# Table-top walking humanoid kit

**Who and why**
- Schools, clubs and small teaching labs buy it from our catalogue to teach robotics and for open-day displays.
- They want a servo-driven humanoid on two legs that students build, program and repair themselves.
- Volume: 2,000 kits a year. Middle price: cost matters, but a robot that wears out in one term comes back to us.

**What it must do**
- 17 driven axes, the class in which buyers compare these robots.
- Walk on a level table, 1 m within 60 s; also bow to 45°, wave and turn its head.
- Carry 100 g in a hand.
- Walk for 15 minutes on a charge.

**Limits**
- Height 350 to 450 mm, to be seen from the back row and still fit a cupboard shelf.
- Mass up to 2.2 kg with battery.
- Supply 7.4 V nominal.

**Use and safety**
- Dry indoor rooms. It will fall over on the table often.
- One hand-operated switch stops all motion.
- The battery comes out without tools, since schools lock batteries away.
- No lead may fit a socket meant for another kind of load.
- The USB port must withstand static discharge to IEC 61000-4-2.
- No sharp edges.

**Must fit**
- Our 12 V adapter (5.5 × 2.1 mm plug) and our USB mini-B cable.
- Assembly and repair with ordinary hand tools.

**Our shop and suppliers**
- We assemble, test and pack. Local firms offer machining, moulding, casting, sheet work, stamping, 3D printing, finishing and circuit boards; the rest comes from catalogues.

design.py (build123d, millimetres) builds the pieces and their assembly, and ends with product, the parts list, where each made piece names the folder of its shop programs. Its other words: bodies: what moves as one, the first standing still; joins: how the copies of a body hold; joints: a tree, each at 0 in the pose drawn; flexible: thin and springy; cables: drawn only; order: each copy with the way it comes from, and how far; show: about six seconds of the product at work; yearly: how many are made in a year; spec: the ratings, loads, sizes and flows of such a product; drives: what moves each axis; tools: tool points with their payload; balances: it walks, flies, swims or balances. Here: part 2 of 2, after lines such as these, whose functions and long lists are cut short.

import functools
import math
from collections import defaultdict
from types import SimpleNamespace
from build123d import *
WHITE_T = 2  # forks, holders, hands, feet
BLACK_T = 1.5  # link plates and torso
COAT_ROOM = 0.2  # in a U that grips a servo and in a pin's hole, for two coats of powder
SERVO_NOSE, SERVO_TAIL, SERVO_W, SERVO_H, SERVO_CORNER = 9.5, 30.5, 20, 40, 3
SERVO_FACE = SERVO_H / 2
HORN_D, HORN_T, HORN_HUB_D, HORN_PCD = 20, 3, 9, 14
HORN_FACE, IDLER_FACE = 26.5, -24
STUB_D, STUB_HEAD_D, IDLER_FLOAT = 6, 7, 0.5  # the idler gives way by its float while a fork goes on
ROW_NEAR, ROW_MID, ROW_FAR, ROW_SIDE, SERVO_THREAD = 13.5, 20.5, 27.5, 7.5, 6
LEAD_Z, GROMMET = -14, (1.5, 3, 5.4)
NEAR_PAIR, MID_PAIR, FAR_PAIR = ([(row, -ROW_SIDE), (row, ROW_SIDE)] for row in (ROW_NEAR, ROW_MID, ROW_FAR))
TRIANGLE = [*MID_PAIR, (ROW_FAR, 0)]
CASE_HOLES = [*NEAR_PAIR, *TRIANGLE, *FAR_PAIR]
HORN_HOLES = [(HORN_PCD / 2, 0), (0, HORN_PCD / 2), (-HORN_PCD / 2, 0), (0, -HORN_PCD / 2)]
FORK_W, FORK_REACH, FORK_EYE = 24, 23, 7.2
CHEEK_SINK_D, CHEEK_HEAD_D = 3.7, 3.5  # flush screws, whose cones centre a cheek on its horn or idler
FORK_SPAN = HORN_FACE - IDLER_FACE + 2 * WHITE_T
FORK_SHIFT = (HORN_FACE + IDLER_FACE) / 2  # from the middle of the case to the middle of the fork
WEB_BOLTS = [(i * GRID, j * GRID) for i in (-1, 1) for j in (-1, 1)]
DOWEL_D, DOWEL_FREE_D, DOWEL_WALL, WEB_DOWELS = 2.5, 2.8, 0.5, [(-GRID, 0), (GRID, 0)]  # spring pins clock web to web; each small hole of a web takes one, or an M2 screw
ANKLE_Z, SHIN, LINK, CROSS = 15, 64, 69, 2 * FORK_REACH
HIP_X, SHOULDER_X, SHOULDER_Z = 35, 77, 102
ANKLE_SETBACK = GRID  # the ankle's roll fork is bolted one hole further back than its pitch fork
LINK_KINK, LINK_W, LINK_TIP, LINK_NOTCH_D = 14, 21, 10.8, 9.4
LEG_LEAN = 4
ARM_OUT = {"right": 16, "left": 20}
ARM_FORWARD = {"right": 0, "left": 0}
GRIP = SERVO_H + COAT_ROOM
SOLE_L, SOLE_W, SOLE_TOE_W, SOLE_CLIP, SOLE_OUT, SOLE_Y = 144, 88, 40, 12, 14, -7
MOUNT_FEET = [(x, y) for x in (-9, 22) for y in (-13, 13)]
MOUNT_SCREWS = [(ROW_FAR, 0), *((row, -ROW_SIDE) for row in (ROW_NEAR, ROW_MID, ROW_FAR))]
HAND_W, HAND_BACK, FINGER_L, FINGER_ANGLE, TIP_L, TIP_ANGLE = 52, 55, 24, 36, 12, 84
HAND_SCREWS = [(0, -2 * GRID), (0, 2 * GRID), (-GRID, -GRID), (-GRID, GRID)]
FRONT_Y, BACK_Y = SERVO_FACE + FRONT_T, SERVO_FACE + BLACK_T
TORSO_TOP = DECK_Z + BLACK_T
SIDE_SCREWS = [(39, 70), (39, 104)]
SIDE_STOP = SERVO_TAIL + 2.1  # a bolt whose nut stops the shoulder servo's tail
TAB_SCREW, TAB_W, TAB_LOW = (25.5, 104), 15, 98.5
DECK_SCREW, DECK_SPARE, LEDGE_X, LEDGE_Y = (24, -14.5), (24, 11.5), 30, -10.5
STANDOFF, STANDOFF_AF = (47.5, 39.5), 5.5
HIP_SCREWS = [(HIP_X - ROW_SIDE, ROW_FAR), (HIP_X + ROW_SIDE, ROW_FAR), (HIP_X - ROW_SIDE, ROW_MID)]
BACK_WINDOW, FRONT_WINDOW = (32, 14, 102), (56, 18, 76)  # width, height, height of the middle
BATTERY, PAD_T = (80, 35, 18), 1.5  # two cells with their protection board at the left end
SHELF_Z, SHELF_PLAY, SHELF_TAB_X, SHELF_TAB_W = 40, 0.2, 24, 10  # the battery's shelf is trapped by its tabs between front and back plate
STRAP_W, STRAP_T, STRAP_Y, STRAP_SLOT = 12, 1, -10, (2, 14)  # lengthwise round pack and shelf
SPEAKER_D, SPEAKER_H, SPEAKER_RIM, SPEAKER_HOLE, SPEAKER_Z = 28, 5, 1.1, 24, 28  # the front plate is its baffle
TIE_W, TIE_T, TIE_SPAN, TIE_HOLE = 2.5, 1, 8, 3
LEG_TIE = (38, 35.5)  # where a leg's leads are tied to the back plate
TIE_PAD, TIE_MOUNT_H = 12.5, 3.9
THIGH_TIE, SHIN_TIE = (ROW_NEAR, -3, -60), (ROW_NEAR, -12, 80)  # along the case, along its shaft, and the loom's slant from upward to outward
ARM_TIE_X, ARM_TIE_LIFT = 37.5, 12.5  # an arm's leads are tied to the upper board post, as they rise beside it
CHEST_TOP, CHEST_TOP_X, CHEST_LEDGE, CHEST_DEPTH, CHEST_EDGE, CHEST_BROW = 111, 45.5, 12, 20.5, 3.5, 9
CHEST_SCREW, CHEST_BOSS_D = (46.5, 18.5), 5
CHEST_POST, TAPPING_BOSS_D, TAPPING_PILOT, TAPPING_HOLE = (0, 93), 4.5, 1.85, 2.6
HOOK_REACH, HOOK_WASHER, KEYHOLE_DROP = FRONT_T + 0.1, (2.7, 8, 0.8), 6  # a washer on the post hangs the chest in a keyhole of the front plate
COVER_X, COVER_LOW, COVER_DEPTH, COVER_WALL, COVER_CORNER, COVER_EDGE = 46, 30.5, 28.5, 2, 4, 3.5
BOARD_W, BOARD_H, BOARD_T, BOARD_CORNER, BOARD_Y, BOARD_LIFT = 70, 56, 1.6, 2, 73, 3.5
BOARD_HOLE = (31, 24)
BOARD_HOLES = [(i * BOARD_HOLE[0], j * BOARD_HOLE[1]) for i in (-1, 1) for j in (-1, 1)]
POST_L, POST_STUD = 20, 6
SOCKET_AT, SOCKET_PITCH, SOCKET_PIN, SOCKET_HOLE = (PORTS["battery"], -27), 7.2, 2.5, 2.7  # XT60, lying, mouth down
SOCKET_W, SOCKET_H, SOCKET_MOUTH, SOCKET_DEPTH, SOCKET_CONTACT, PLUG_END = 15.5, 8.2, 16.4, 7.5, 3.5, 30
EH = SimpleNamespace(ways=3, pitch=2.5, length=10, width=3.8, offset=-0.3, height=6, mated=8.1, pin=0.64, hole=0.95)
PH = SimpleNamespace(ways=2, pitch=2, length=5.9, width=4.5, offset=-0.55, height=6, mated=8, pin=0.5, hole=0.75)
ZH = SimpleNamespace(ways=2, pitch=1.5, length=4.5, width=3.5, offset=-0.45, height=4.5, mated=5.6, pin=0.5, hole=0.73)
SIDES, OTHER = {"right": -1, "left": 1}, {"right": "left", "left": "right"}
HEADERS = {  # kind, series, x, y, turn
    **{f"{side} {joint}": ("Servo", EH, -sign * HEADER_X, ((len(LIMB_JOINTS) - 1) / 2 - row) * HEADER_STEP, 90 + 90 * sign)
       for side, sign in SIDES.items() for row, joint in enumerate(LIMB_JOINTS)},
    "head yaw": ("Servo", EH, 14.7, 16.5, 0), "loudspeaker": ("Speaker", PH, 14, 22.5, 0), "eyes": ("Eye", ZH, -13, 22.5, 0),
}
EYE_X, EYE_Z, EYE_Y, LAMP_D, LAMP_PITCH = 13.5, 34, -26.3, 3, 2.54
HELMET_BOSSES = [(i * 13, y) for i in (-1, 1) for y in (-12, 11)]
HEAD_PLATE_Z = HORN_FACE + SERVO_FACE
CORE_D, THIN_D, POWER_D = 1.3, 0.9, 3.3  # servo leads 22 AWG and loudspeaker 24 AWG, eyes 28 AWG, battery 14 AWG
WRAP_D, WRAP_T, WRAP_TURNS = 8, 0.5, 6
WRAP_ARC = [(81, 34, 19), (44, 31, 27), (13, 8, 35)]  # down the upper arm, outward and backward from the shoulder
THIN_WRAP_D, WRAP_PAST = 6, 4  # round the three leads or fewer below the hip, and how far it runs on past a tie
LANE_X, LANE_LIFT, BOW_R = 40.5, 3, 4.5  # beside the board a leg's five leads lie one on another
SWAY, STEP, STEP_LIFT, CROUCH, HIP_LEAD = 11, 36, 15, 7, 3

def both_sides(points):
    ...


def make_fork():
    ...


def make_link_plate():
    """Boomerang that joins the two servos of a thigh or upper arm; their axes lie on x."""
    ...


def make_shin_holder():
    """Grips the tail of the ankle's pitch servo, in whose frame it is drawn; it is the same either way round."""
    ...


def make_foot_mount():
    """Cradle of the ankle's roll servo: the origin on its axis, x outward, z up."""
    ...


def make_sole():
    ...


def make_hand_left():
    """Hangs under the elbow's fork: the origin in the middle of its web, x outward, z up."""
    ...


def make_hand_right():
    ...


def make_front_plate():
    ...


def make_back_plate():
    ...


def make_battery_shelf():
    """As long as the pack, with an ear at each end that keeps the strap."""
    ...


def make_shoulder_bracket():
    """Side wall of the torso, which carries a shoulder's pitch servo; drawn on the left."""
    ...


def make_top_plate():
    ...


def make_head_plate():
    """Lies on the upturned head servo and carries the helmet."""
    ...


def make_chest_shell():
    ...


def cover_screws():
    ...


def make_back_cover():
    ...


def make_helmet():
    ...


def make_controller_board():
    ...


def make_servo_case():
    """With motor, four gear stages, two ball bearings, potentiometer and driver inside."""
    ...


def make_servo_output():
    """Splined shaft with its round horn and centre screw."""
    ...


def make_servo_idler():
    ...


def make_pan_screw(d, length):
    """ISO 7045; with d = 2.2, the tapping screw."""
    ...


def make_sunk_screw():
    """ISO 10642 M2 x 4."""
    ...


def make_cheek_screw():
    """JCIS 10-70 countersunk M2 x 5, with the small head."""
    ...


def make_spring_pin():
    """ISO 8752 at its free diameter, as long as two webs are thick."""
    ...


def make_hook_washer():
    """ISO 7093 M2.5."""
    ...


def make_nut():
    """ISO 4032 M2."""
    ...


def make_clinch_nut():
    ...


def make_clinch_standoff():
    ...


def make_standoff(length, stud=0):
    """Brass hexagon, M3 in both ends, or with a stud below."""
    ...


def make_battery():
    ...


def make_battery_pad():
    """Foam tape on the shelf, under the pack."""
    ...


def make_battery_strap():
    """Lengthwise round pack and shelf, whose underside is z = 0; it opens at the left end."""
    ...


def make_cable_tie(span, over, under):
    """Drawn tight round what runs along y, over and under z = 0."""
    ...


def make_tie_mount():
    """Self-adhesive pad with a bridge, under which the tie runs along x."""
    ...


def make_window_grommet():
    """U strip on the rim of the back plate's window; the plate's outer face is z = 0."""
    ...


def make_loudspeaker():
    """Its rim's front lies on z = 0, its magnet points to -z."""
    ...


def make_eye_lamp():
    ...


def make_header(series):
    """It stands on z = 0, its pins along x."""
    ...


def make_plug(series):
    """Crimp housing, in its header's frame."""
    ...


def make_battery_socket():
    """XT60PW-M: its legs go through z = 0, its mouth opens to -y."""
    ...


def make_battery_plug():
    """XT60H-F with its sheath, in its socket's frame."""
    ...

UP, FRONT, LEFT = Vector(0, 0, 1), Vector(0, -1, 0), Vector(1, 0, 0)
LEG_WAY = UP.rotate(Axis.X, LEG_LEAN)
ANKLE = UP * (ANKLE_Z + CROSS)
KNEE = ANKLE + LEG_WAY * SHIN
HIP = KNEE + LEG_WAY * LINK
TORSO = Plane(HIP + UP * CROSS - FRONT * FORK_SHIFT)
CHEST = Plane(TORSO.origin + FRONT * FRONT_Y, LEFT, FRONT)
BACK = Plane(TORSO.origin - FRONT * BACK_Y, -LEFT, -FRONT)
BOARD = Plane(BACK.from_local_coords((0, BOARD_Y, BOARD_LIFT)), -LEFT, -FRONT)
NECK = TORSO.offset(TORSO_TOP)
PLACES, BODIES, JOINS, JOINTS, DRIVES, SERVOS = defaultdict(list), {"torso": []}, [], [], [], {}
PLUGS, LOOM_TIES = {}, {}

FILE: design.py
# Two servos in one case: stall torque in N m and current in A, and free speed in degrees a second
# On one foot a hip's roll holds 0.8 N m, and 0.95 with the payload in the far hand
RATINGS = {"Servo": (1.67, 2, 375), "Hip servo": (2.94, 3, 330)}


def fit(piece, plane, body):
    """Enters one more copy of the piece and gives its name."""
    PLACES[piece].append(plane.location)
    copy = f"{piece}-{len(PLACES[piece])}"
    BODIES.setdefault(body, []).append(copy)
    return copy


def at(plane, x=0, y=0, z=0):
    return Plane(plane.from_local_coords((x, y, z)), plane.x_dir, plane.z_dir)


def flipped(plane):
    return Plane(plane.origin, plane.x_dir, -plane.z_dir)


def put(copies, way=None, travel=45):
    step = {"put": [copies] if isinstance(copies, str) else copies}
    return step if way is None else {**step, "from": list(way), "travel": travel}


def group(name, steps, way, travel=45):
    return [{"group": name, "steps": steps}, put(f"@{name}", way, travel)]


def screws(piece, face, spots, body):
    """The step that drives screws, or runs nuts, down onto a face."""
    return put([fit(piece, at(face, *spot), body) for spot in spots], face.z_dir, 20)


def web_joint(face, webs, body):
    """Steps that pin two webs to each other, then bolt them."""
    pins = screws("Spring pin", face, WEB_DOWELS, body)
    JOINS.extend([pin, web, "press"] for pin in pins["put"] for web in webs)
    return [pins, screws("Screw M2x6", face, WEB_BOLTS, body), screws("Nut M2", flipped(face.offset(-2 * WHITE_T)), WEB_BOLTS, body)]


def pressed(piece, face, spots, host, body="torso"):
    step = screws(piece, face, spots, body)
    JOINS.extend([copy, host, "press"] for copy in step["put"])  # self-clinched: the sheet flows into a groove under the knurl
    return step


def servo(name, case, horn_way, parent, child, axis, span, case_moves=False, idler=True, kind="Servo"):
    """A servo on its joint; case is the plane of its case, horn_way where the first hole of its horn points."""
    case_body, horn_body = (child, parent) if case_moves else (parent, child)
    horn = Plane(case.origin, horn_way, case.z_dir)
    copies, (stall, amps, speed) = [fit(f"{kind} case", case, case_body), fit(f"{kind} output", horn, horn_body)], RATINGS[kind]
    JOINTS.append({"name": name, "type": "hinge", "on": parent, "moves": child, "at": list(case.origin), "axis": list(axis), "range": list(span)})
    DRIVES.append({"joint": name, "by": copies[:], "rated": math.floor(100 * stall / 3 + 0.01) / 100, "peak": stall, "speed": speed, "brake": False})
    if idler:
        copies.append(fit(f"{kind} idler", horn, horn_body))
    SERVOS[name] = SimpleNamespace(joint=JOINTS[-1], case=case, fork=horn.offset(FORK_SHIFT), copies=copies, case_body=case_body, horn_body=horn_body, amps=amps)
    return SERVOS[name]


def seat(centre, along, shaft):
    """The plane of a servo whose fork is centred there."""
    return Plane(centre, along, shaft).offset(-FORK_SHIFT)


def fork_on(joint):
    return fit("Fork", joint.fork, joint.horn_body)


def web_of(joint):
    """The inner face of the web of that joint's fork."""
    return Plane(joint.fork.from_local_coords((WHITE_T - FORK_REACH, 0, 0)), joint.fork.z_dir, joint.fork.x_dir)


def cheek_screws(joint):
    """Horn side first, then the idler's."""
    return [screws("Cheek screw", face.offset((FORK_SPAN - CHEEK_SINK_D + CHEEK_HEAD_D) / 2), HORN_HOLES, joint.horn_body) for face in (joint.fork, flipped(joint.fork))]


def case_screws(joint, t, spots=TRIANGLE):
    return [screws("Screw M2x6", face.offset(SERVO_FACE + t), spots, joint.case_body) for face in (joint.case, flipped(joint.case))]


def limb(first, second):
    """Steps for a thigh or an upper arm: two servos between two link plates."""
    middle, shaft = (first.case.origin + second.case.origin) / 2, first.case.z_dir
    bulge = (first.case.x_dir + second.case.x_dir).normalized()
    horn_side, idler_side = (fit("Link plate", Plane(middle + way * SERVO_FACE, bulge.cross(way), way), first.case_body) for way in (shaft, -shaft))
    (a_horn, a_idler), (b_horn, b_idler) = case_screws(first, BLACK_T), case_screws(second, BLACK_T)
    return [put(idler_side), put(first.copies, shaft), a_idler, put(second.copies, shaft), b_idler, put(horn_side, shaft, 15), a_horn, b_horn]


def cross(upper, lower):
    """Steps for two forks, bolted web to web at right angles."""
    pitch = upper if abs(upper.fork.z_dir.X) > 0.5 else lower
    face = Plane(Vector(pitch.fork.origin.X, pitch.fork.origin.Y, web_of(upper).origin.Z))
    forks = [fork_on(lower), fork_on(upper)]
    return [put(forks[0]), put(forks[1], UP), *web_joint(face, forks, upper.horn_body)]


def back_of(joint, row, z, slant):
    """A place on the back of a leg's pitch servo; its y runs up the leg, slanted outward by that angle."""
    back = joint.case.y_dir * math.copysign(1, joint.case.y_dir.Y)
    way = LEFT.cross(back) * math.cos(math.radians(slant)) + joint.case.z_dir * math.sin(math.radians(slant))
    return Plane(joint.case.from_local_coords((row, 0, z)) + back * SERVO_W / 2, way.cross(back), back)


def tie_mount(joint, spot):
    """The step that sticks a mount for the leg's loom on the back of that servo."""
    face = back_of(joint, *spot)
    mount = fit("Tie mount", face, joint.case_body)
    JOINS.append([mount, joint.copies[0], "glue"])
    LOOM_TIES[joint.case_body] = (face.offset(TIE_MOUNT_H), mount)
    return put(mount, face.z_dir, 10)


def leg(side):
    out = LEFT * SIDES[side]
    hip, thigh, shin, ankle, foot = (f"{side} {link}" for link in ("hip", "thigh", "shin", "ankle", "foot"))
    x, roll = out * HIP_X, FRONT * SIDES[side]
    low = x + out * FORK_SHIFT  # the ankle's pitch servo is centred under the knee's fork
    hip_roll = servo(f"{side} hip roll", seat(HIP + x + UP * CROSS, UP, FRONT), UP, "torso", hip, roll, (-SWAY - 1, 80), kind="Hip servo")
    hip_seat = seat(HIP + x, -LEG_WAY.rotate(Axis.X, -LINK_KINK), out)
    hip_pitch = servo(f"{side} hip pitch", hip_seat, -UP, hip, thigh, -LEFT, (LEG_LEAN - 45, LEG_LEAN + 90), case_moves=True)
    knee = servo(f"{side} knee", seat(KNEE + x, LEG_WAY.rotate(Axis.X, LINK_KINK), out), LEG_WAY, thigh, shin, LEFT, (0, 120))
    ankle_pitch = servo(f"{side} ankle pitch", seat(ANKLE + low, LEG_WAY, out), UP, shin, ankle, -LEFT, (-60 - LEG_LEAN, 60 - LEG_LEAN))
    ankle_roll = servo(f"{side} ankle roll", seat(UP * ANKLE_Z + low - FRONT * ANKLE_SETBACK, out, FRONT), -UP, ankle, foot, roll, (-30, 30), case_moves=True)
    hip_roll.joint["after"] = {f"{side} shoulder roll": 110, f"{OTHER[side]} hip roll": SWAY + 1}  # the arm and the other leg make way
    mount = Plane(ankle_roll.case.origin, out, UP)
    walls = [(Plane(mount.origin, out, way).offset(GRIP / 2 + WHITE_T), way.cross(out).Z) for way in (FRONT, -FRONT)]
    cradle = [put(fit("Foot mount", mount, foot)), put(ankle_roll.copies, UP)]
    cradle += [screws("Screw M2x6", wall, [(u, v * up) for u, v in MOUNT_SCREWS], foot) for wall, up in walls]
    webs = [fit("Shin holder", ankle_pitch.case, shin), fork_on(knee)]
    steps = [
        put(webs[0]), put(webs[1], LEG_WAY), *web_joint(web_of(knee), webs, shin),
        put(ankle_pitch.copies, -LEG_WAY), *case_screws(ankle_pitch, COAT_ROOM / 2 + WHITE_T),
        *group(ankle, cross(ankle_pitch, ankle_roll), -UP), *cheek_screws(ankle_pitch),
        *group(f"{side} foot servo", cradle, -UP), *cheek_screws(ankle_roll),
        *group(thigh, limb(hip_pitch, knee), LEG_WAY), *cheek_screws(knee),
        *group(hip, cross(hip_roll, hip_pitch), UP), *cheek_screws(hip_pitch),
        tie_mount(hip_pitch, THIGH_TIE), tie_mount(ankle_pitch, SHIN_TIE),
        put(fit("Sole", Plane(low + out * SOLE_OUT + Vector(0, SOLE_Y, 0)), foot), -UP, 20),
        screws("Sunk screw M2x4", flipped(mount.offset(-ANKLE_Z)), MOUNT_FEET, foot),
    ]
    return [*group(f"{side} leg", steps, -UP), *cheek_screws(hip_roll)]


def arm(side):
    out = LEFT * SIDES[side]
    shoulder, upper, hand = (f"{side} {link}" for link in ("shoulder", "upper arm", "hand"))
    down, front = (way.rotate(Axis.X, -ARM_FORWARD[side]) for way in (-UP, FRONT))
    swung = lambda angle: down * math.cos(math.radians(angle)) + out * math.sin(math.radians(angle))
    centre, raised, roll = TORSO.origin + out * SHOULDER_X + UP * SHOULDER_Z, ARM_OUT[side], front * SIDES[side]
    case = Plane(centre - out * (FORK_REACH + HORN_FACE), -UP, out)
    servo(f"{side} shoulder pitch", case, down, "torso", shoulder, -LEFT, (-90 - ARM_FORWARD[side], 90 - ARM_FORWARD[side]), idler=False)
    shoulder_roll = servo(f"{side} shoulder roll", seat(centre, swung(raised + LINK_KINK), front), out, shoulder, upper, roll, (-raised, 160 - raised), case_moves=True)
    elbow = servo(f"{side} elbow", seat(centre + swung(raised) * LINK, -swung(raised - LINK_KINK), front), -down, upper, hand, roll, (raised - 90, raised + 90))
    shoulder_roll.joint["after"], elbow.joint["after"] = {f"{side} elbow": raised + 10}, {f"{side} shoulder roll": 90 - raised}  # the hand clears the hip
    wrist = Plane(elbow.fork.origin + down * FORK_REACH, LEFT, -down)
    spots = [(x * SIDES[side], y) for x, y in HAND_SCREWS]
    palm = [put(fit(f"Hand {side}", wrist, hand)), put(fork_on(elbow), -down), screws("Screw M2x4", wrist.offset(WHITE_T), spots, hand)]
    steps = [*limb(shoulder_roll, elbow), *group(hand, palm, down), *cheek_screws(elbow)]
    return [
        put(fork_on(shoulder_roll), out), screws("Screw M2x5", web_of(shoulder_roll), HORN_HOLES, shoulder),
        *group(f"{side} arm", steps, out), *cheek_screws(shoulder_roll),
    ]


def head():
    """The servo stands upside down in the helmet and turns itself on its horn, which is screwed to the top plate."""
    neck = servo("head yaw", Plane(NECK.origin + UP * HORN_FACE, FRONT, -UP), FRONT.rotate(Axis.Z, 45), "torso", "head", UP, (-90, 90), case_moves=True, idler=False)
    plate = NECK.offset(HEAD_PLATE_Z)
    helmet, top_plate = fit("Helmet", NECK, "head"), fit("Top plate", TORSO, "torso")
    lamps = [fit("Eye lamp", Plane(NECK.from_local_coords((x, EYE_Y, z)), UP, FRONT), "head") for x, z in both_sides([(EYE_X, EYE_Z)])]
    JOINS.extend([lamp, helmet, "glue"] for lamp in lamps)
    deck = [put(top_plate), pressed("Clinch nut", Plane(TORSO.origin - FRONT * (SERVO_FACE - BLACK_T), LEFT, FRONT), both_sides([TAB_SCREW]), top_plate)]
    return [
        put(neck.copies), put(fit("Head plate", plate, "head"), UP, 15),
        screws("Screw M2x6", flipped(neck.case).offset(SERVO_FACE + BLACK_T), NEAR_PAIR + MID_PAIR, "head"),
        *group("helmet", [put(helmet), put(lamps, -FRONT, 8)], UP, 55), screws("Tapping screw", flipped(plate), [(x, -y) for x, y in HELMET_BOSSES], "head"),
        *group("top plate", deck, -UP), screws("Screw M2x4", neck.fork.offset(HORN_FACE - FORK_SHIFT + BLACK_T), HORN_HOLES, "torso"),
    ]


def shoulder_wall(side):
    out, joint = LEFT * SIDES[side], SERVOS[f"{side} shoulder pitch"]
    bracket, wall = fit("Shoulder bracket", Plane(TORSO.origin, out, UP), "torso"), joint.case.offset(SERVO_FACE + BLACK_T)
    flanges = [Plane(TORSO.origin - way * (SERVO_FACE - BLACK_T), UP.cross(way), way) for way in (FRONT, -FRONT)]
    steps = [
        put(bracket), *(pressed("Clinch nut", face, [(x * face.x_dir.dot(out), z) for x, z in SIDE_SCREWS], bracket) for face in flanges),
        screws("Screw M2x4", wall, [(SIDE_STOP, 0)], "torso"), screws("Nut M2", Plane(wall.from_local_coords((SIDE_STOP, 0, -BLACK_T)), FRONT, -out), [(0, 0)], "torso"),
        put(joint.copies, UP), screws("Screw M2x6", wall, NEAR_PAIR + FAR_PAIR, "torso"),
    ]
    return group(f"{side} shoulder wall", steps, FRONT, 50)


def frame():
    """The torso is built up on its back plate. The loudspeaker's lead is laid round the shelf and out of the window as the front plate goes on."""
    back_plate = fit("Back plate", TORSO, "torso")
    posts = both_sides([STANDOFF])
    inside = Plane(BACK.offset(-BLACK_T).origin, LEFT, FRONT)
    patterns = {"Screw M3x6": posts, "Screw M2x6": both_sides(HIP_SCREWS), "Screw M2.5x5": both_sides(SIDE_SCREWS)}
    through = lambda face: [screws(screw, face, spots, "torso") for screw, spots in patterns.items()]
    grommet = fit("Window grommet", at(BACK, 0, BACK_WINDOW[2]), "torso")
    studs = pressed("Clinch standoff", BACK.offset(-BLACK_T), cover_screws(), back_plate)
    shelf, pad = fit("Battery shelf", TORSO.offset(SHELF_Z), "torso"), fit("Battery pad", TORSO.offset(SHELF_Z + BLACK_T), "torso")
    front_plate, speaker = fit("Front plate", TORSO, "torso"), fit("Loudspeaker", at(CHEST, 0, SPEAKER_Z, SPEAKER_RIM), "torso")
    JOINS.extend([[pad, shelf, "glue"], [speaker, front_plate, "glue"]])
    return [
        put(back_plate), studs, {"put": [grommet], "in_place": "threaded"}, screws("Standoff", inside, posts, "torso"),
        *(put(SERVOS[f"{side} hip roll"].copies, FRONT, 50) for side in SIDES), *shoulder_wall("right"), *shoulder_wall("left"), *through(BACK),
        *group("shelf", [put(shelf), put(pad, UP, 10)], FRONT, 50), *group("front", [put(front_plate), put(speaker, FRONT, 10)], FRONT, 20), *through(CHEST),
        *group("head", head(), UP), screws("Screw M2.5x5", BACK, both_sides([TAB_SCREW]), "torso"), screws("Screw M2x4", NECK, both_sides([DECK_SCREW]), "torso"),
    ]


def battery():
    """The pack slides onto its shelf at the torso's open left side, and comes out there without a tool once the arm is raised."""
    pack, strap = fit("Battery", TORSO.offset(SHELF_Z + BLACK_T + PAD_T), "torso"), fit("Battery strap", at(TORSO, 0, STRAP_Y, SHELF_Z), "torso")
    JOINS.extend([[strap, pack, "tie"], [strap, "Battery shelf-1", "tie"]])  # the strap closes by hook and loop
    return [put(pack, LEFT, 100), {"put": [strap], "in_place": "tied"}]


def electrics():
    board, top = fit("Controller board", BOARD, "torso"), BOARD.offset(BOARD_T)
    soldered, plugging = [fit("Battery socket", at(top, *SOCKET_AT), "torso")], []
    for name, (kind, series, x, y, turn) in HEADERS.items():
        place = at(top, x, y).rotated((0, turn, 0))
        header, plug = fit(f"{kind} header", place, "torso"), fit(f"{kind} plug", place, "torso")
        JOINS.append([plug, header, "press"])  # all plugs hold by sprung contacts and pull off by hand
        PLUGS[name] = place.offset(series.mated)
        soldered.append(header)
        plugging.append(put(plug, -FRONT, 20))
    JOINS.extend([part, board, "solder"] for part in soldered)
    posts = screws("Board post", top, BOARD_HOLES, "torso")
    ties = [(fit("Back tie", at(BACK, *spot), "torso"), "Back plate-1") for spot in both_sides([LEG_TIE])]
    ties += [(fit("Leg tie", face, body), mount) for body, (face, mount) in LOOM_TIES.items()]
    ties += [(fit("Arm tie", Plane(BACK.from_local_coords((x, y, ARM_TIE_LIFT)), UP, LEFT * x), "torso"), post) for (x, y), post in zip(cover_screws(), posts["put"]) if y > BOARD_Y]
    JOINS.extend([tie, anchor, "tie"] for tie, anchor in ties)
    return [*group("controller", [put(board), put(soldered, -FRONT, 15)], -FRONT, 25), posts, *plugging, {"put": [tie for tie, _ in ties], "in_place": "tied"}]


def covers():
    """The chest carries no wire: it drops into its keyhole and is locked by two screws from the front. The battery is plugged in last, from outside."""
    neck = flipped(at(CHEST, *CHEST_POST, -HOOK_REACH))
    hook = [put(fit("Chest shell", CHEST, "torso")), put(fit("Hook washer", neck, "torso"), -FRONT, 10), screws("Tapping screw", neck.offset(HOOK_WASHER[2]), [(0, 0)], "torso")]
    plug = fit("Battery plug", at(BOARD, *SOCKET_AT, BOARD_T), "torso")
    JOINS.append([plug, "Battery socket-1", "press"])
    return [
        {"group": "chest", "steps": hook}, {"put": ["@chest"], "path": [list(UP * KEYHOLE_DROP), list(FRONT * 25)]},
        screws("Screw M2x14", CHEST.offset(CHEST_LEDGE), both_sides([CHEST_SCREW]), "torso"),
        put(fit("Back cover", BACK, "torso"), -FRONT, 35), screws("Screw M3x8", BACK.offset(COVER_DEPTH), cover_screws(), "torso"), put(plug, -UP, 10),
    ]


LIMBS = [step for build in (leg, arm) for side in SIDES for step in build(side)]
ORDER = [*frame(), *battery(), *LIMBS, *electrics(), *covers()]

# ---------------------------------------------------------------- leads
# A way is a list of (body, point, direction)

SERVO_CORES = ("#f08018 plastic", "#c8281a plastic", "#5a2c18 plastic")  # signal, supply, ground


def on_torso(sign, *stations, body="torso"):
    """Stations (x, y, z, direction) on the left of the torso, or with sign -1 on its right."""
    return [(body, TORSO.origin + Vector(sign * x, y, z), Vector(sign * way[0], *way[1:])) for x, y, z, way in stations]


def lying(stations, across):
    """The stations, with the way in which a ribbon's cores lie side by side there."""
    return [(*station, across) for station in stations]


def cable(way, d, finish):
    return {"d": d, "finish": finish, "through": [[body, list(point), list(heading.normalized())] for body, point, heading, *_ in way]}


def ribbon(way, across, d, finishes, fan=None, dressed=()):
    """Cores side by side along a way; across is how they lie at its start, and fan their step there.

    dressed: the stations that follow, up to the plug, each with its step from one core to the next."""
    headings, steps = [station[2].normalized() for station in way], []
    for before, after, (_, _, _, *lie) in zip(headings[:1] + headings, headings, way):
        across -= (before + after) * across.dot(after) / (1 + before.dot(after))  # turned with the way, without twist
        if lie:
            across = lie[0] * math.copysign(1, lie[0].dot(across))
        steps.append(across.normalized() * d)
    if steps[-1].dot(dressed[0][3]) < 0:
        steps = [-step for step in steps]
    if fan:
        steps[0] = fan * math.copysign(1, fan.dot(steps[1]))
    stations, middle = [*((*station[:3], step) for station, step in zip(way, steps)), *dressed], (len(finishes) - 1) / 2
    return [cable([(body, point + step * (k - middle), heading) for body, point, heading, step in stations], d, finish) for k, finish in enumerate(finishes)]


def out_of(name):
    joint = SERVOS[name]
    return [(joint.case_body, joint.case.from_local_coords((-SERVO_NOSE - GROMMET[0], 0, LEAD_Z)), -joint.case.x_dir)]


def under_cover(sign, *stations, d=CORE_D):
    """Stations (x, height over the back plate, z, direction, step between cores) on the left, or with sign -1 on the right."""
    return [(*on_torso(sign, (x, BACK_Y + lift, z, way))[0], Vector(sign * step[0], *step[1:]).normalized() * d) for x, lift, z, way, step in stations]


def into(name):
    return [("torso", PLUGS[name].origin, FRONT, PLUGS[name].x_dir * HEADERS[name][1].pitch)]


def plug_at(name):
    """How far from the middle, how high over the back plate and how far up the torso a plug's top lies."""
    place = PLUGS[name].origin - TORSO.origin
    return abs(place.X), place.Y - BACK_Y, place.Z


def servo_lead(name, way, dressed):
    return ribbon([*out_of(name), *way], SERVOS[name].case.z_dir, CORE_D, SERVO_CORES, dressed=dressed + into(name))


def from_window(sign, x, d=CORE_D):
    """Out through the back plate's window, over the board's edge."""
    return under_cover(sign, (x, -0.5, 105.3, (0, 1, 0), (1, 0, 0)), (x, 12, 105.3, (0, 1, 0), (1, 0, 0)), d=d)


def spiral(arc, body):
    """The edge of a wrap's band, as it winds along an arc."""
    stations = []
    for quarter in range(4 * WRAP_TURNS + 1):
        u = quarter / (4 * WRAP_TURNS)
        spoke = arc.normal().rotate(Axis((0, 0, 0), arc % u), 90 * quarter) * WRAP_D / 2
        stations.append((body, arc @ u + spoke, (arc % u) * arc.length / WRAP_TURNS + (arc % u).cross(spoke) * math.tau))
    return stations


def leg_leads(side):
    """Five leads gather behind the leg, are tied to shin, thigh and back plate with slack at each joint, and enter the cover from below."""
    sign, x = SIDES[side], HIP_X - FORK_SHIFT + LEAD_Z
    hip, thigh, shin, ankle, foot = (f"{side} {link}" for link in ("hip", "thigh", "shin", "ankle", "foot"))
    near = lambda body, axis, back, up, way, across=x: (body, axis + Vector(sign * across, back, up), Vector(sign * way[0], *way[1:]))
    tie_x, tie_z = LEG_TIE

    def tied(body, along=0):
        """Where the loom passes that link's tie, or so far beyond it."""
        face = LOOM_TIES[body][0]
        return body, face.from_local_coords((0, along, THIN_WRAP_D / 2)), face.y_dir

    def on_knee(row, z, slant):
        """Flat on the back of the knee's servo, well under the edge of the folded knee's web."""
        face = back_of(SERVOS[f"{side} knee"], row, z, slant)
        return thigh, face.offset(CORE_D).origin, face.y_dir, face.x_dir

    # From tie to tie the loom is a bow toward the outside, which the folding knee closes to a loop beside the leg, a finger's width from its web
    trunk = [
        tied(shin, -WRAP_PAST), tied(shin), near(shin, ANKLE, 16, 27, (0.4, 0, 1), 37), near(thigh, HIP, 13, -30, (-0.2, -0.1, 1), 43),
        tied(thigh, -WRAP_PAST), tied(thigh), near(thigh, HIP, 28, -7, (-0.4, 1, 0.35), 12), near(hip, HIP, 57, 26, (0.8, -0.05, 1), 23),
        *on_torso(sign, (tie_x, 38, 6, (0, -1, 0.9)), (tie_x, BACK_Y + WRAP_D / 2, tie_z - 7, (0, 0, 1))),
    ]
    counts = [2, 2, 2, 2, 3, 3, 3, 5, 5, 5]  # how many leads lie one on another at each station

    def in_trunk(layer):
        """The way of that lead in the loom; the ankles' two lie on top."""
        stations = []
        for (body, point, heading), count in zip(trunk, counts):
            across = LOOM_TIES[thigh][0].z_dir.cross(heading).normalized()
            stations.append((body, point + heading.cross(across).normalized() * (layer - 4 + (count - 1) / 2) * CORE_D, heading, across))
        return stations

    def lane(name, layer):
        """Up beside the board on the leads before it, and over in a bow to its own plug."""
        (plug_x, top, z), lift = plug_at(name), LANE_LIFT + layer * CORE_D
        return under_cover(
            sign, (tie_x, WRAP_D / 2 + (layer - 2) * CORE_D, tie_z + 2, (0, 0, 1), (-1, 0, 0)), (LANE_X, lift, z - BOW_R - 1, (0, 0, 1), (-1, 0, 0)),
            (LANE_X, lift + BOW_R, z - 1, (0, 1, 0), (-1, 0, 0)), ((LANE_X + plug_x) / 2 + 0.6, top + 5.6, z - 0.5, (-1, 0, 0), (0, -1, 0)),
        )

    sole = UP * ANKLE_Z
    rise = [on_knee(-3, LEAD_Z + 1, 20), on_knee(ROW_FAR, 3, 30), near(thigh, HIP, 9, -30, (0, 0.4, 1), 40)]
    starts = {  # each lead's own way, and the station at which it joins the loom
        "hip roll": (on_torso(sign, (26, 14, -16.5, (-1, 0, 0)), (16, 23, -15, (0, 1, 0.3)), (27, 41, -8, (1, 0.4, 0.6))), 8),
        "hip pitch": ([near(thigh, HIP, 10, 15, (0, 1, -0.5)), near(hip, HIP, 42, 6, (-0.3, 1, 0.4), x - 1)], 7),
        "knee": ([near(thigh, KNEE, 9, -15, (0, 1, 0)), *rise], 4),
        "ankle pitch": ([near(shin, ANKLE, 8, -16, (0, 1, 0), x + 1), near(shin, ANKLE, 15, 7, (-0.1, 0, 1), x - 6)], 0),
        "ankle roll": ([near(foot, sole, 27, 8, (0, 0.8, 1), 17), near(ankle, ANKLE, 48, -16, (0, -0.1, 1), 17), near(shin, ANKLE, 25, 12, (0, -1, 0.4), x - 7)], 0),
    }
    if side == "right":  # this knee's lead takes a turn to the front first
        starts["knee"] = ([near(thigh, KNEE, -4, -16.5, (0, -1, 0)), near(thigh, KNEE, -10, -17.5, (1, 0, 0), x + 6), near(thigh, KNEE, -3, -16.5, (0, 1, 0), x + 12),
                           near(thigh, KNEE, 10, -12, (-0.2, 1, 0.8), x + 10), on_knee(-3, LEAD_Z + 9, 5), *rise[1:]], 4)
    cores = [
        core for layer, (joint, (start, first)) in enumerate(starts.items())
        for core in servo_lead(f"{side} {joint}", start + in_trunk(layer)[first:], lane(f"{side} {joint}", layer))
    ]
    full = counts.index(len(starts))
    return [*cores, cable(trunk[:full + 1], THIN_WRAP_D, "clear plastic"), cable(trunk[full:], WRAP_D, "clear plastic")]


def arm_leads(side):
    """The elbow's lead loops outside the arm in its wrap; the shoulder's goes over the fork and hangs in a loop. Both are tied to a post inside the cover."""
    sign, upper = SIDES[side], f"{side} upper arm"
    roll, elbow = SERVOS[f"{side} shoulder roll"], SERVOS[f"{side} elbow"]
    down, back = (elbow.fork.origin - roll.fork.origin).normalized(), -roll.fork.z_dir
    out = down.cross(back) * sign
    way = lambda a, b, c: down * a + out * b + back * c
    near = lambda place, heading, body=upper: (body, roll.fork.origin + way(*place), way(*heading))
    arc = Edge.make_three_point_arc(*(roll.fork.origin + way(*point) for point in WRAP_ARC))
    wrapped = [(upper, arc @ (k / 3), arc % (k / 3)) for k in range(4)]
    post_z = BOARD_Y + BOARD_HOLE[1]

    def entry(name, layer):
        """In at the cover's side, up the post and over to the plug."""
        (plug_x, top, plug_z), z = plug_at(name), post_z + (layer - 0.5) * CORE_D
        return under_cover(
            sign, (COVER_X - COVER_WALL, 5.5, z, (-1, 0, 0), (0, 1, 0)), (ARM_TIE_X, ARM_TIE_LIFT, z, (0, 1, 0), (1, 0, 0)),
            ((ARM_TIE_X + plug_x) / 2 + 1.5 * layer + 0.5, top + 6.5 + 2.8 * layer, (z + plug_z) / 2, (-0.55, 0, -1), (1, 0, -0.55)),
        )

    loop = [near((86.5, 3, 14), (0.5, 1, 0)), near((94, 16, 13), (0.2, 1, 0.1)), near((91, 29, 16), (-1, 1, 0.3)), *wrapped]
    over = [near((-19, -1, 20), (-0.5, 0, 1)), near((-19, -9, 30), (0.6, -1, 1), f"{side} shoulder")]
    over += on_torso(sign, (58, 46, 99, (-0.2, 0.3, -1)), (56, 41, 72, (-0.3, -1, 0))) + lying(on_torso(sign, (51, 27, 87, (-0.1, -0.1, 1))), FRONT)
    pitch = lying(on_torso(sign, (13.5, 6.5, 117.5, (0, 1, 0)), (13, 13.5, 111, (-0.2, 0.15, -1))), LEFT)
    return [
        *servo_lead(f"{side} elbow", loop + lying(on_torso(sign, (62, 39, 97, (-1, 0, 0)), (51.5, 31, 97.6, (-0.7, -1, 0))), FRONT), entry(f"{side} elbow", 1)),
        *servo_lead(f"{side} shoulder roll", over, entry(f"{side} shoulder roll", 0)),
        *servo_lead(f"{side} shoulder pitch", pitch, from_window(sign, 12.4) + under_cover(sign, (21, 20.5, 97, (1, 0, -1), (1, 0, 1)))),
        cable(wrapped, WRAP_D, "clear plastic"), cable(spiral(arc, upper), WRAP_T, "white plastic"),
    ]


def head_leads():
    """The neck servo's lead and the pair for the eyes, which are wired in series, hang from the nape with slack."""

    def nape(x):
        return [*on_torso(1, (x + 1, 21, 149, (-0.2, 0.7, -1)), body="head"), *on_torso(1, (x, 31, 130, (0, 0.1, -1)), (x, 23, 122, (0, -1, -0.4)), (x + 2, 15, 113, (0, 0, -1)))]

    z, legs = TORSO_TOP + EYE_Z, EYE_Y + 4
    cheek = lambda sign, up: on_torso(sign, (EYE_X, legs, z + up * LAMP_PITCH / 2, (0, 1, 0)), (EYE_X, 6, z + up * LAMP_PITCH / 2, (0, 1, 0)), body="head")
    bridge = [*cheek(1, -1), *on_torso(1, (0, 14, z - 2, (-1, 0, 0)), body="head"), *((body, point, -heading) for body, point, heading in reversed(cheek(-1, -1)))]
    dressed = [*from_window(-1, -0.5, THIN_D), *under_cover(1, (6.5, 18, 100.5, (1, 0, -0.8), (-0.8, 0, -1)), d=THIN_D), *into("eyes")]
    pair = [
        cable([*cheek(sign, 1), *nape(sign * THIN_D / 2 - 1.5), *((body, point - step * sign / 2, heading) for body, point, heading, step in dressed)], THIN_D, finish)
        for sign, finish in ((1, SERVO_CORES[1]), (-1, SERVO_CORES[2]))
    ]
    neck = from_window(-1, 3) + under_cover(-1, (7.5, 21.5, 96, (0.7, 0, -1), (1, 0, 0.7)))
    return [*servo_lead("head yaw", nape(-5), neck), cable(bridge, THIN_D, SERVO_CORES[1]), *pair]


def torso_leads():
    """The battery's pair goes round the outside to its plug under the cover. The loudspeaker's passes the pack's right end and rises behind the shoulder's servo."""
    plug = BOARD.from_local_coords((SOCKET_AT[0], SOCKET_AT[1] - PLUG_END, BOARD_T + SOCKET_H / 2))
    power = on_torso(1, (BATTERY[0] / 2, 6, 52, (1, 0, 0)), (56, 21, 49, (0, 1, -0.4)), (50, 48, 28, (-0.7, 0.8, -1)), (28, 58, 15, (-1, 0, -0.7)))
    bow = under_cover(1, (19, 21, 3, (-0.15, -1, 0), (-1, 0, 0)), d=POWER_D)
    pads = CHEST.from_local_coords((0, SPEAKER_Z + 9, SPEAKER_RIM - 3.7))
    sound = on_torso(
        -1, (7, -12, 35.5, (1, 0.3, -0.1)), (34, 6, 34, (1, 0.6, 0)), (42.2, 12, 42, (0, 0, 1)), (44.5, 1, 49.5, (0.2, -1, 0.5)), (45, -4, 58, (0, 0.3, 1)),
        (42, 9, 66.5, (-0.7, 1, 0.4)), (30, 14.5, 80, (-1, 0, 1)), (10, 13.5, 97, (-0.5, 0, 1)),
    )
    return [
        *ribbon(power, UP, POWER_D, ("red plastic", "black plastic"), dressed=[*bow, ("torso", plug, UP, BOARD.x_dir * SOCKET_PITCH)]),
        *ribbon([("torso", pads, -FRONT), *sound], LEFT, CORE_D, ("#a81c30 plastic", "white plastic"), LEFT * 2.7,
                [*from_window(-1, 7.7), *under_cover(-1, (10.8, 17.5, 100.5, (0.6, 0, -1), (1, 0, 0.6))), *into("loudspeaker")]),
    ]


CABLES = [*(core for side in SIDES for core in leg_leads(side) + arm_leads(side)), *head_leads(), *torso_leads()]


def copies(piece, shape):
    return [place * shape for place in PLACES[piece]]


if __name__ == "__main__":
    assembly = Compound(children=[
        *copies("Back plate", make_back_plate()),  # Back plate
        *copies("Front plate", make_front_plate()),  # Front plate

        *copies("Shoulder bracket", make_shoulder_bracket()),  # Shoulder bracket
        *copies("Battery shelf", make_battery_shelf()),  # Battery shelf
        *copies("Top plate", make_top_plate()),  # Top plate
        *copies("Head plate", make_head_plate()),  # Head plate
        *copies("Fork", make_fork()),  # Fork
        *copies("Link plate", make_link_plate()),  # Link plate
        *copies("Shin holder", make_shin_holder()),  # Shin holder
        *copies("Foot mount", make_foot_mount()),  # Foot mount
        *copies("Sole", make_sole()),  # Sole
        *copies("Hand left", make_hand_left()),  # Hand left
        *copies("Hand right", make_hand_right()),  # Hand right
        *copies("Chest shell", make_chest_shell()),  # Chest shell
        *copies("Back cover", make_back_cover()),  # Back cover
        *copies("Helmet", make_helmet()),  # Helmet
        *copies("Controller board", make_controller_board()),  # Controller board
        *copies("Servo case", make_servo_case()),  # Servo case
        *copies("Servo output", make_servo_output()),  # Servo output
        *copies("Servo idler", make_servo_idler()),  # Servo idler
        *copies("Hip servo case", make_servo_case()),  # Hip servo case
        *copies("Hip servo output", make_servo_output()),  # Hip servo output
        *copies("Hip servo idler", make_servo_idler()),  # Hip servo idler
        *copies("Battery", make_battery()),  # Battery
        *copies("Battery pad", make_battery_pad()),  # Battery pad
        *copies("Battery strap", make_battery_strap()),  # Battery strap
        *copies("Battery socket", make_battery_socket()),  # Battery socket
        *copies("Battery plug", make_battery_plug()),  # Battery plug
        *copies("Servo header", make_header(EH)),  # Servo header
        *copies("Servo plug", make_plug(EH)),  # Servo plug
        *copies("Speaker header", make_header(PH)),  # Speaker header
        *copies("Speaker plug", make_plug(PH)),  # Speaker plug
        *copies("Eye header", make_header(ZH)),  # Eye header
        *copies("Eye plug", make_plug(ZH)),  # Eye plug
        *copies("Loudspeaker", make_loudspeaker()),  # Loudspeaker
        *copies("Eye lamp", make_eye_lamp()),  # Eye lamp
        *copies("Leg tie", make_cable_tie(TIE_SPAN, THIN_WRAP_D, BLACK_T)),  # Leg tie
        *copies("Back tie", make_cable_tie(TIE_SPAN, WRAP_D, BLACK_T)),  # Back tie
        *copies("Arm tie", make_cable_tie(STANDOFF_AF, STANDOFF_AF / math.sqrt(3), ARM_TIE_X - BOARD_HOLE[0] + 1.5 * CORE_D)),  # Arm tie
        *copies("Tie mount", make_tie_mount()),  # Tie mount
        *copies("Window grommet", make_window_grommet()),  # Window grommet
        *copies("Standoff", make_standoff(SERVO_H)),  # Standoff
        *copies("Board post", make_standoff(POST_L, POST_STUD)),  # Board post
        *copies("Clinch standoff", make_clinch_standoff()),  # Clinch standoff
        *copies("Clinch nut", make_clinch_nut()),  # Clinch nut
        *copies("Screw M2x4", make_pan_screw(2, 4)),  # Screw M2x4
        *copies("Screw M2x5", make_pan_screw(2, 5)),  # Screw M2x5
        *copies("Screw M2x6", make_pan_screw(2, 6)),  # Screw M2x6
        *copies("Screw M2x14", make_pan_screw(2, 14)),  # Screw M2x14
        *copies("Screw M2.5x5", make_pan_screw(2.5, 5)),  # Screw M2.5x5
        *copies("Screw M3x6", make_pan_screw(3, 6)),  # Screw M3x6
        *copies("Screw M3x8", make_pan_screw(3, 8)),  # Screw M3x8
        *copies("Tapping screw", make_pan_screw(2.2, 6.5)),  # Tapping screw
        *copies("Sunk screw M2x4", make_sunk_screw()),  # Sunk screw M2x4
        *copies("Cheek screw", make_cheek_screw()),  # Cheek screw
        *copies("Nut M2", make_nut()),  # Nut M2
        *copies("Spring pin", make_spring_pin()),  # Spring pin
        *copies("Hook washer", make_hook_washer()),  # Hook washer
    ])


def made(material, finish, *names):
    return {name: {"folder": name.lower().replace(" ", "_"), "material": material, "finish": finish} for name in names}


def tapped(spots, start, end, d=2, pitch=0.4, male=False):
    return [{"male": male, "d": d, "pitch": pitch, "from": [x, y, start], "to": [x, y, end]} for x, y in spots]


def servo_pieces(kind, grams):
    stall, amps, _ = RATINGS[kind]
    unit = {"bought": f"digital robot servo, double shaft, 40 x 20 x 40, metal gears, 6 to 8.4 V, {amps} A stall, {stall} N m, 270 deg"}
    disc = {**unit, "material": "aluminium", "finish": "black anodised"}
    return {
        f"{kind} case": {**unit, "material": "PA6-GF30", "finish": "#2b2b2d plastic", "grams": grams,
                         "threads": tapped(CASE_HOLES, SERVO_FACE, SERVO_FACE - SERVO_THREAD) + tapped(CASE_HOLES, -SERVO_FACE, SERVO_THREAD - SERVO_FACE)},
        f"{kind} output": {**disc, "grams": 3, "threads": tapped(HORN_HOLES, HORN_FACE, HORN_FACE - HORN_T)},
        f"{kind} idler": {**disc, "grams": 2.5, "threads": tapped(HORN_HOLES, IDLER_FACE, -SERVO_FACE - IDLER_FLOAT)},
    }


def gait(stance=None, ahead=0, lift=0):
    """A pose of the walk, with level soles: the weight is over the stance foot, and the other foot so far ahead of it and above it."""
    over = SIDES.get(stance, 0)
    pose = {"head yaw": over * ahead / 3}
    for side, sign in SIDES.items():
        free = side != stance
        forward, down = ahead * free - HIP_LEAD, LINK + SHIN - CROUCH - lift * free
        knee = math.acos((forward**2 + down**2 - LINK**2 - SHIN**2) / (2 * LINK * SHIN))
        hip = math.degrees(math.atan2(forward, down) + math.atan2(SHIN * math.sin(knee), LINK + SHIN * math.cos(knee))) + LEG_LEAN
        pose |= {
            f"{side} hip roll": -sign * over * SWAY, f"{side} ankle roll": sign * over * SWAY,
            f"{side} hip pitch": hip, f"{side} knee": math.degrees(knee), f"{side} ankle pitch": math.degrees(knee) - hip,
            f"{side} shoulder pitch": ahead * (-0.6 if free else 0.6), f"{side} shoulder roll": 15, f"{side} elbow": -8,
        }
    return pose


def stride(stance, start, end, sway_seconds):
    """The weight goes over the stance foot first; only then is the other foot lifted, carried forward and set down."""
    return [(gait(stance, start), sway_seconds), (gait(stance, start, STEP_LIFT), 0.2), (gait(stance, end, STEP_LIFT), 0.15 + 0.15 * (end - start) / STEP), (gait(stance, end), 0.2)]


def wave(elbow, look):
    return {**REST, "right shoulder roll": 105, "right elbow": elbow, "left shoulder pitch": 60, "left elbow": -20, "head yaw": look}


REST = dict.fromkeys(SERVOS, 0)
SHOW = [
    (gait(), 0.35), *stride("left", 0, STEP, 0.45), *stride("right", -STEP, STEP, 0.7), *stride("left", -STEP, 0, 0.7), (gait(), 0.45),
    (wave(75, -50), 0.6), (wave(10, 0), 0.35), (wave(75, 50), 0.35), (REST, 0.6),
]

ALUMINIUM = "aluminium 5052-H32"
M3 = {"d": 3, "pitch": 0.5}

product = {
    "name": "Biped humanoid robot kit, 17 servos",
    "yearly": 2000,
    "pieces": {
        **made(ALUMINIUM, "white paint", "Fork", "Shin holder", "Foot mount", "Sole", "Hand left", "Hand right"),
        **made(ALUMINIUM, "black anodised", "Link plate", "Front plate", "Back plate", "Shoulder bracket", "Battery shelf", "Top plate", "Head plate"),
        **made("ABS", "white plastic", "Chest shell", "Back cover", "Helmet"),
        **made("FR4", "green", "Controller board"),
        **servo_pieces("Servo", 54.5),
        **servo_pieces("Hip servo", 56.5),
        "Battery": {"bought": "lithium polymer battery pack 2S 7.4 V 1500 mAh 25C with a 40 A protection board, which has the balancer and thermistor",
                    "material": "cells in shrink sleeve", "finish": "#1f8a55 plastic", "grams": 100},
        "Battery pad": {"bought": "self-adhesive EVA foam tape 1.5 mm", "material": "foam", "finish": "black", "grams": 0.4},
        "Battery strap": {"bought": "hook-and-loop strap 12 x 250", "material": "fabric", "finish": "black fabric", "grams": 2.5},
        "Battery socket": {"bought": "XT60PW-M board socket, 45 A, 60 A peak", "material": "PA6", "finish": "yellow plastic", "grams": 4},
        "Battery plug": {"bought": "XT60H-F plug, 45 A, 60 A peak", "material": "PA6", "finish": "yellow plastic", "grams": 4},
        **{piece: {"bought": name, "material": "PA6", "finish": "white plastic", "grams": grams} for piece, name, grams in (
            ("Servo header", "board connector JST B3B-EH-A, shrouded and keyed, 3 ways, 2.5 mm pitch, 3 A", 0.2), ("Servo plug", "keyed plug JST EHR-3, 3 ways, 3 A", 0.2),
            ("Speaker header", "board connector JST B2B-PH-K, shrouded and keyed, 2 ways, 2 mm pitch, 2 A", 0.1), ("Speaker plug", "keyed plug JST PHR-2, 2 ways, 2 A", 0.1),
            ("Eye header", "board connector JST B2B-ZR, shrouded and keyed, 2 ways, 1.5 mm pitch, 1 A", 0.06), ("Eye plug", "keyed plug JST ZHR-2, 2 ways, 1 A", 0.06),
        )},
        "Loudspeaker": {"bought": "mylar speaker 28 mm, 32 ohm, 0.5 W", "material": "ABS", "finish": "black plastic", "grams": 5.5},
        "Eye lamp": {"bought": "LED 3", "finish": "#5560ff plastic"},
        **{tie: {"bought": "nylon cable tie 2.5 x 100, its tail cut off", "material": "PA6", "finish": "black plastic", "grams": 0.2, "flexible": True} for tie in ("Leg tie", "Back tie", "Arm tie")},
        "Tie mount": {"bought": "self-adhesive cable tie mount 12.5 x 12.5", "material": "PA6", "finish": "black plastic", "grams": 0.3},
        "Window grommet": {"bought": "edge grommet strip for 1.5 mm sheet, 85 long", "material": "rubber EPDM", "finish": "black rubber", "grams": 0.6},
        "Standoff": {"bought": "brass pillar M3 x 40, tapped at both ends, hexagon 5.5", "material": "brass", "finish": "brass", "grams": 8.2,
                     "threads": tapped([(0, 0)], 0, 8, **M3) + tapped([(0, 0)], SERVO_H, SERVO_H - 8, **M3)},
        "Board post": {"bought": "brass pillar M3 x 20 with a 6 mm stud, hexagon 5.5", "material": "brass", "finish": "brass", "grams": 4.3,
                       "threads": tapped([(0, 0)], -0.75, -POST_STUD, male=True, **M3) + tapped([(0, 0)], POST_L, POST_L - 8, **M3)},
        "Clinch standoff": {"bought": "STANDOFF M3x5"},
        "Clinch nut": {"bought": "CLINCH M2.5"},
        **{f"Screw {size}": {"bought": f"ISO7045 {size}", "finish": "zinc steel"} for size in ("M2x4", "M2x5", "M2x6", "M2x14", "M2.5x5", "M3x6", "M3x8")},
        "Tapping screw": {"bought": "TAPPING 2.2x6.5"},
        "Sunk screw M2x4": {"bought": "ISO10642 M2x4"},
        "Cheek screw": {"bought": "countersunk cross-recess screw M2x5, head 3.5, JCIS 10-70", "material": "steel", "finish": "zinc steel", "grams": 0.13,
                        "threads": tapped([(0, 0)], 1 - CHEEK_HEAD_D / 2, -5, male=True)},
        "Nut M2": {"bought": "ISO4032 M2"},
        "Spring pin": {"bought": "slotted spring pin ISO 8752 2.5 x 4, heavy duty", "material": "spring steel", "finish": "oiled spring steel", "grams": 0.1, "flexible": True},
        "Hook washer": {"bought": "large washer ISO7093 M2.5, 8 x 0.8, zinc steel", "material": "steel", "finish": "zinc steel", "grams": 0.3},
    },
    "bodies": BODIES,
    "joins": JOINS,
    "joints": JOINTS,
    "drives": DRIVES,
    "balances": True,  # it walks open loop on its large soles, without a balance sensor
    "tools": [{"on": f"Hand {side}-1", "at": list((PLACES[f"Hand {side}"][0] * Pos(0, 0, -HAND_BACK - FINGER_L / 2)).position), "payload_kg": 0.1} for side in SIDES],
    "spec": {"grams": 1750, "volts": 7.4},  # the mass is an estimate, summed link by link
    # Battery rail: 2S pack, 7.4 V (8.4 V full), 37.5 A; two 14 AWG cores to the XT60 socket, which is reached from outside. A walk takes 3 to 5 A.
    # Servo rails: one for each side, through a 20 A blade fuse in a holder and a MOSFET. With every servo stalled the left takes 17 A,
    # and the right, which has the neck, 19 A: 36 A in all, so only a short circuit opens a fuse.
    # The slide switch turns both MOSFETs off, which stops every drive. The radio module arms them after its start and wakes the servos one by one;
    # it reads each rail's voltage, and its current across its MOSFET, and opens the rails after a second over 10 A, or under 6.6 V.
    # Logic rail: 3.3 V, 0.1 A and 0.3 A in bursts, from a linear regulator, for radio module, pulse generator, current monitors and USB bridge.
    # It is fed through diodes from the USB port, or from the pack by a resettable fuse and the switch, ahead of the servo rails.
    # A TVS array right behind the USB port clamps both data lines and the port's 5 V.
    # Charging: 12 V at the jack, through a blocking diode to a two-cell charger (step-down, 8.4 V, 0.67 A, with a timer; it takes 9.5 to 22 V), also with the switch off.
    # The pack's own board balances its cells, and cuts it off when they are too full, too flat or too warm.
    # Each servo has its driver and potentiometer inside, no brake, and one three-core 22 AWG lead to its keyed header of HEADERS, with 220 ohm in its signal:
    # the sixteen limb servos to the pulse generator's outputs, the neck to a pin of the radio module.
    # The servos are ordered with these plugs, the ankles' with leads of 500 mm, the others with 300 or 400; each is drawn at the length that it needs
    # Eyes (two LEDs in series, 5 mA) and loudspeaker (32 ohm) each have a pair, a plug of their own kind, and a resistor and a transistor on the switched supply.
    "cables": CABLES,
    "order": ORDER,
    "show": [{"light": True, "seconds": 0.2}, *({"move": pose, "seconds": seconds} for pose, seconds in SHOW)],
}
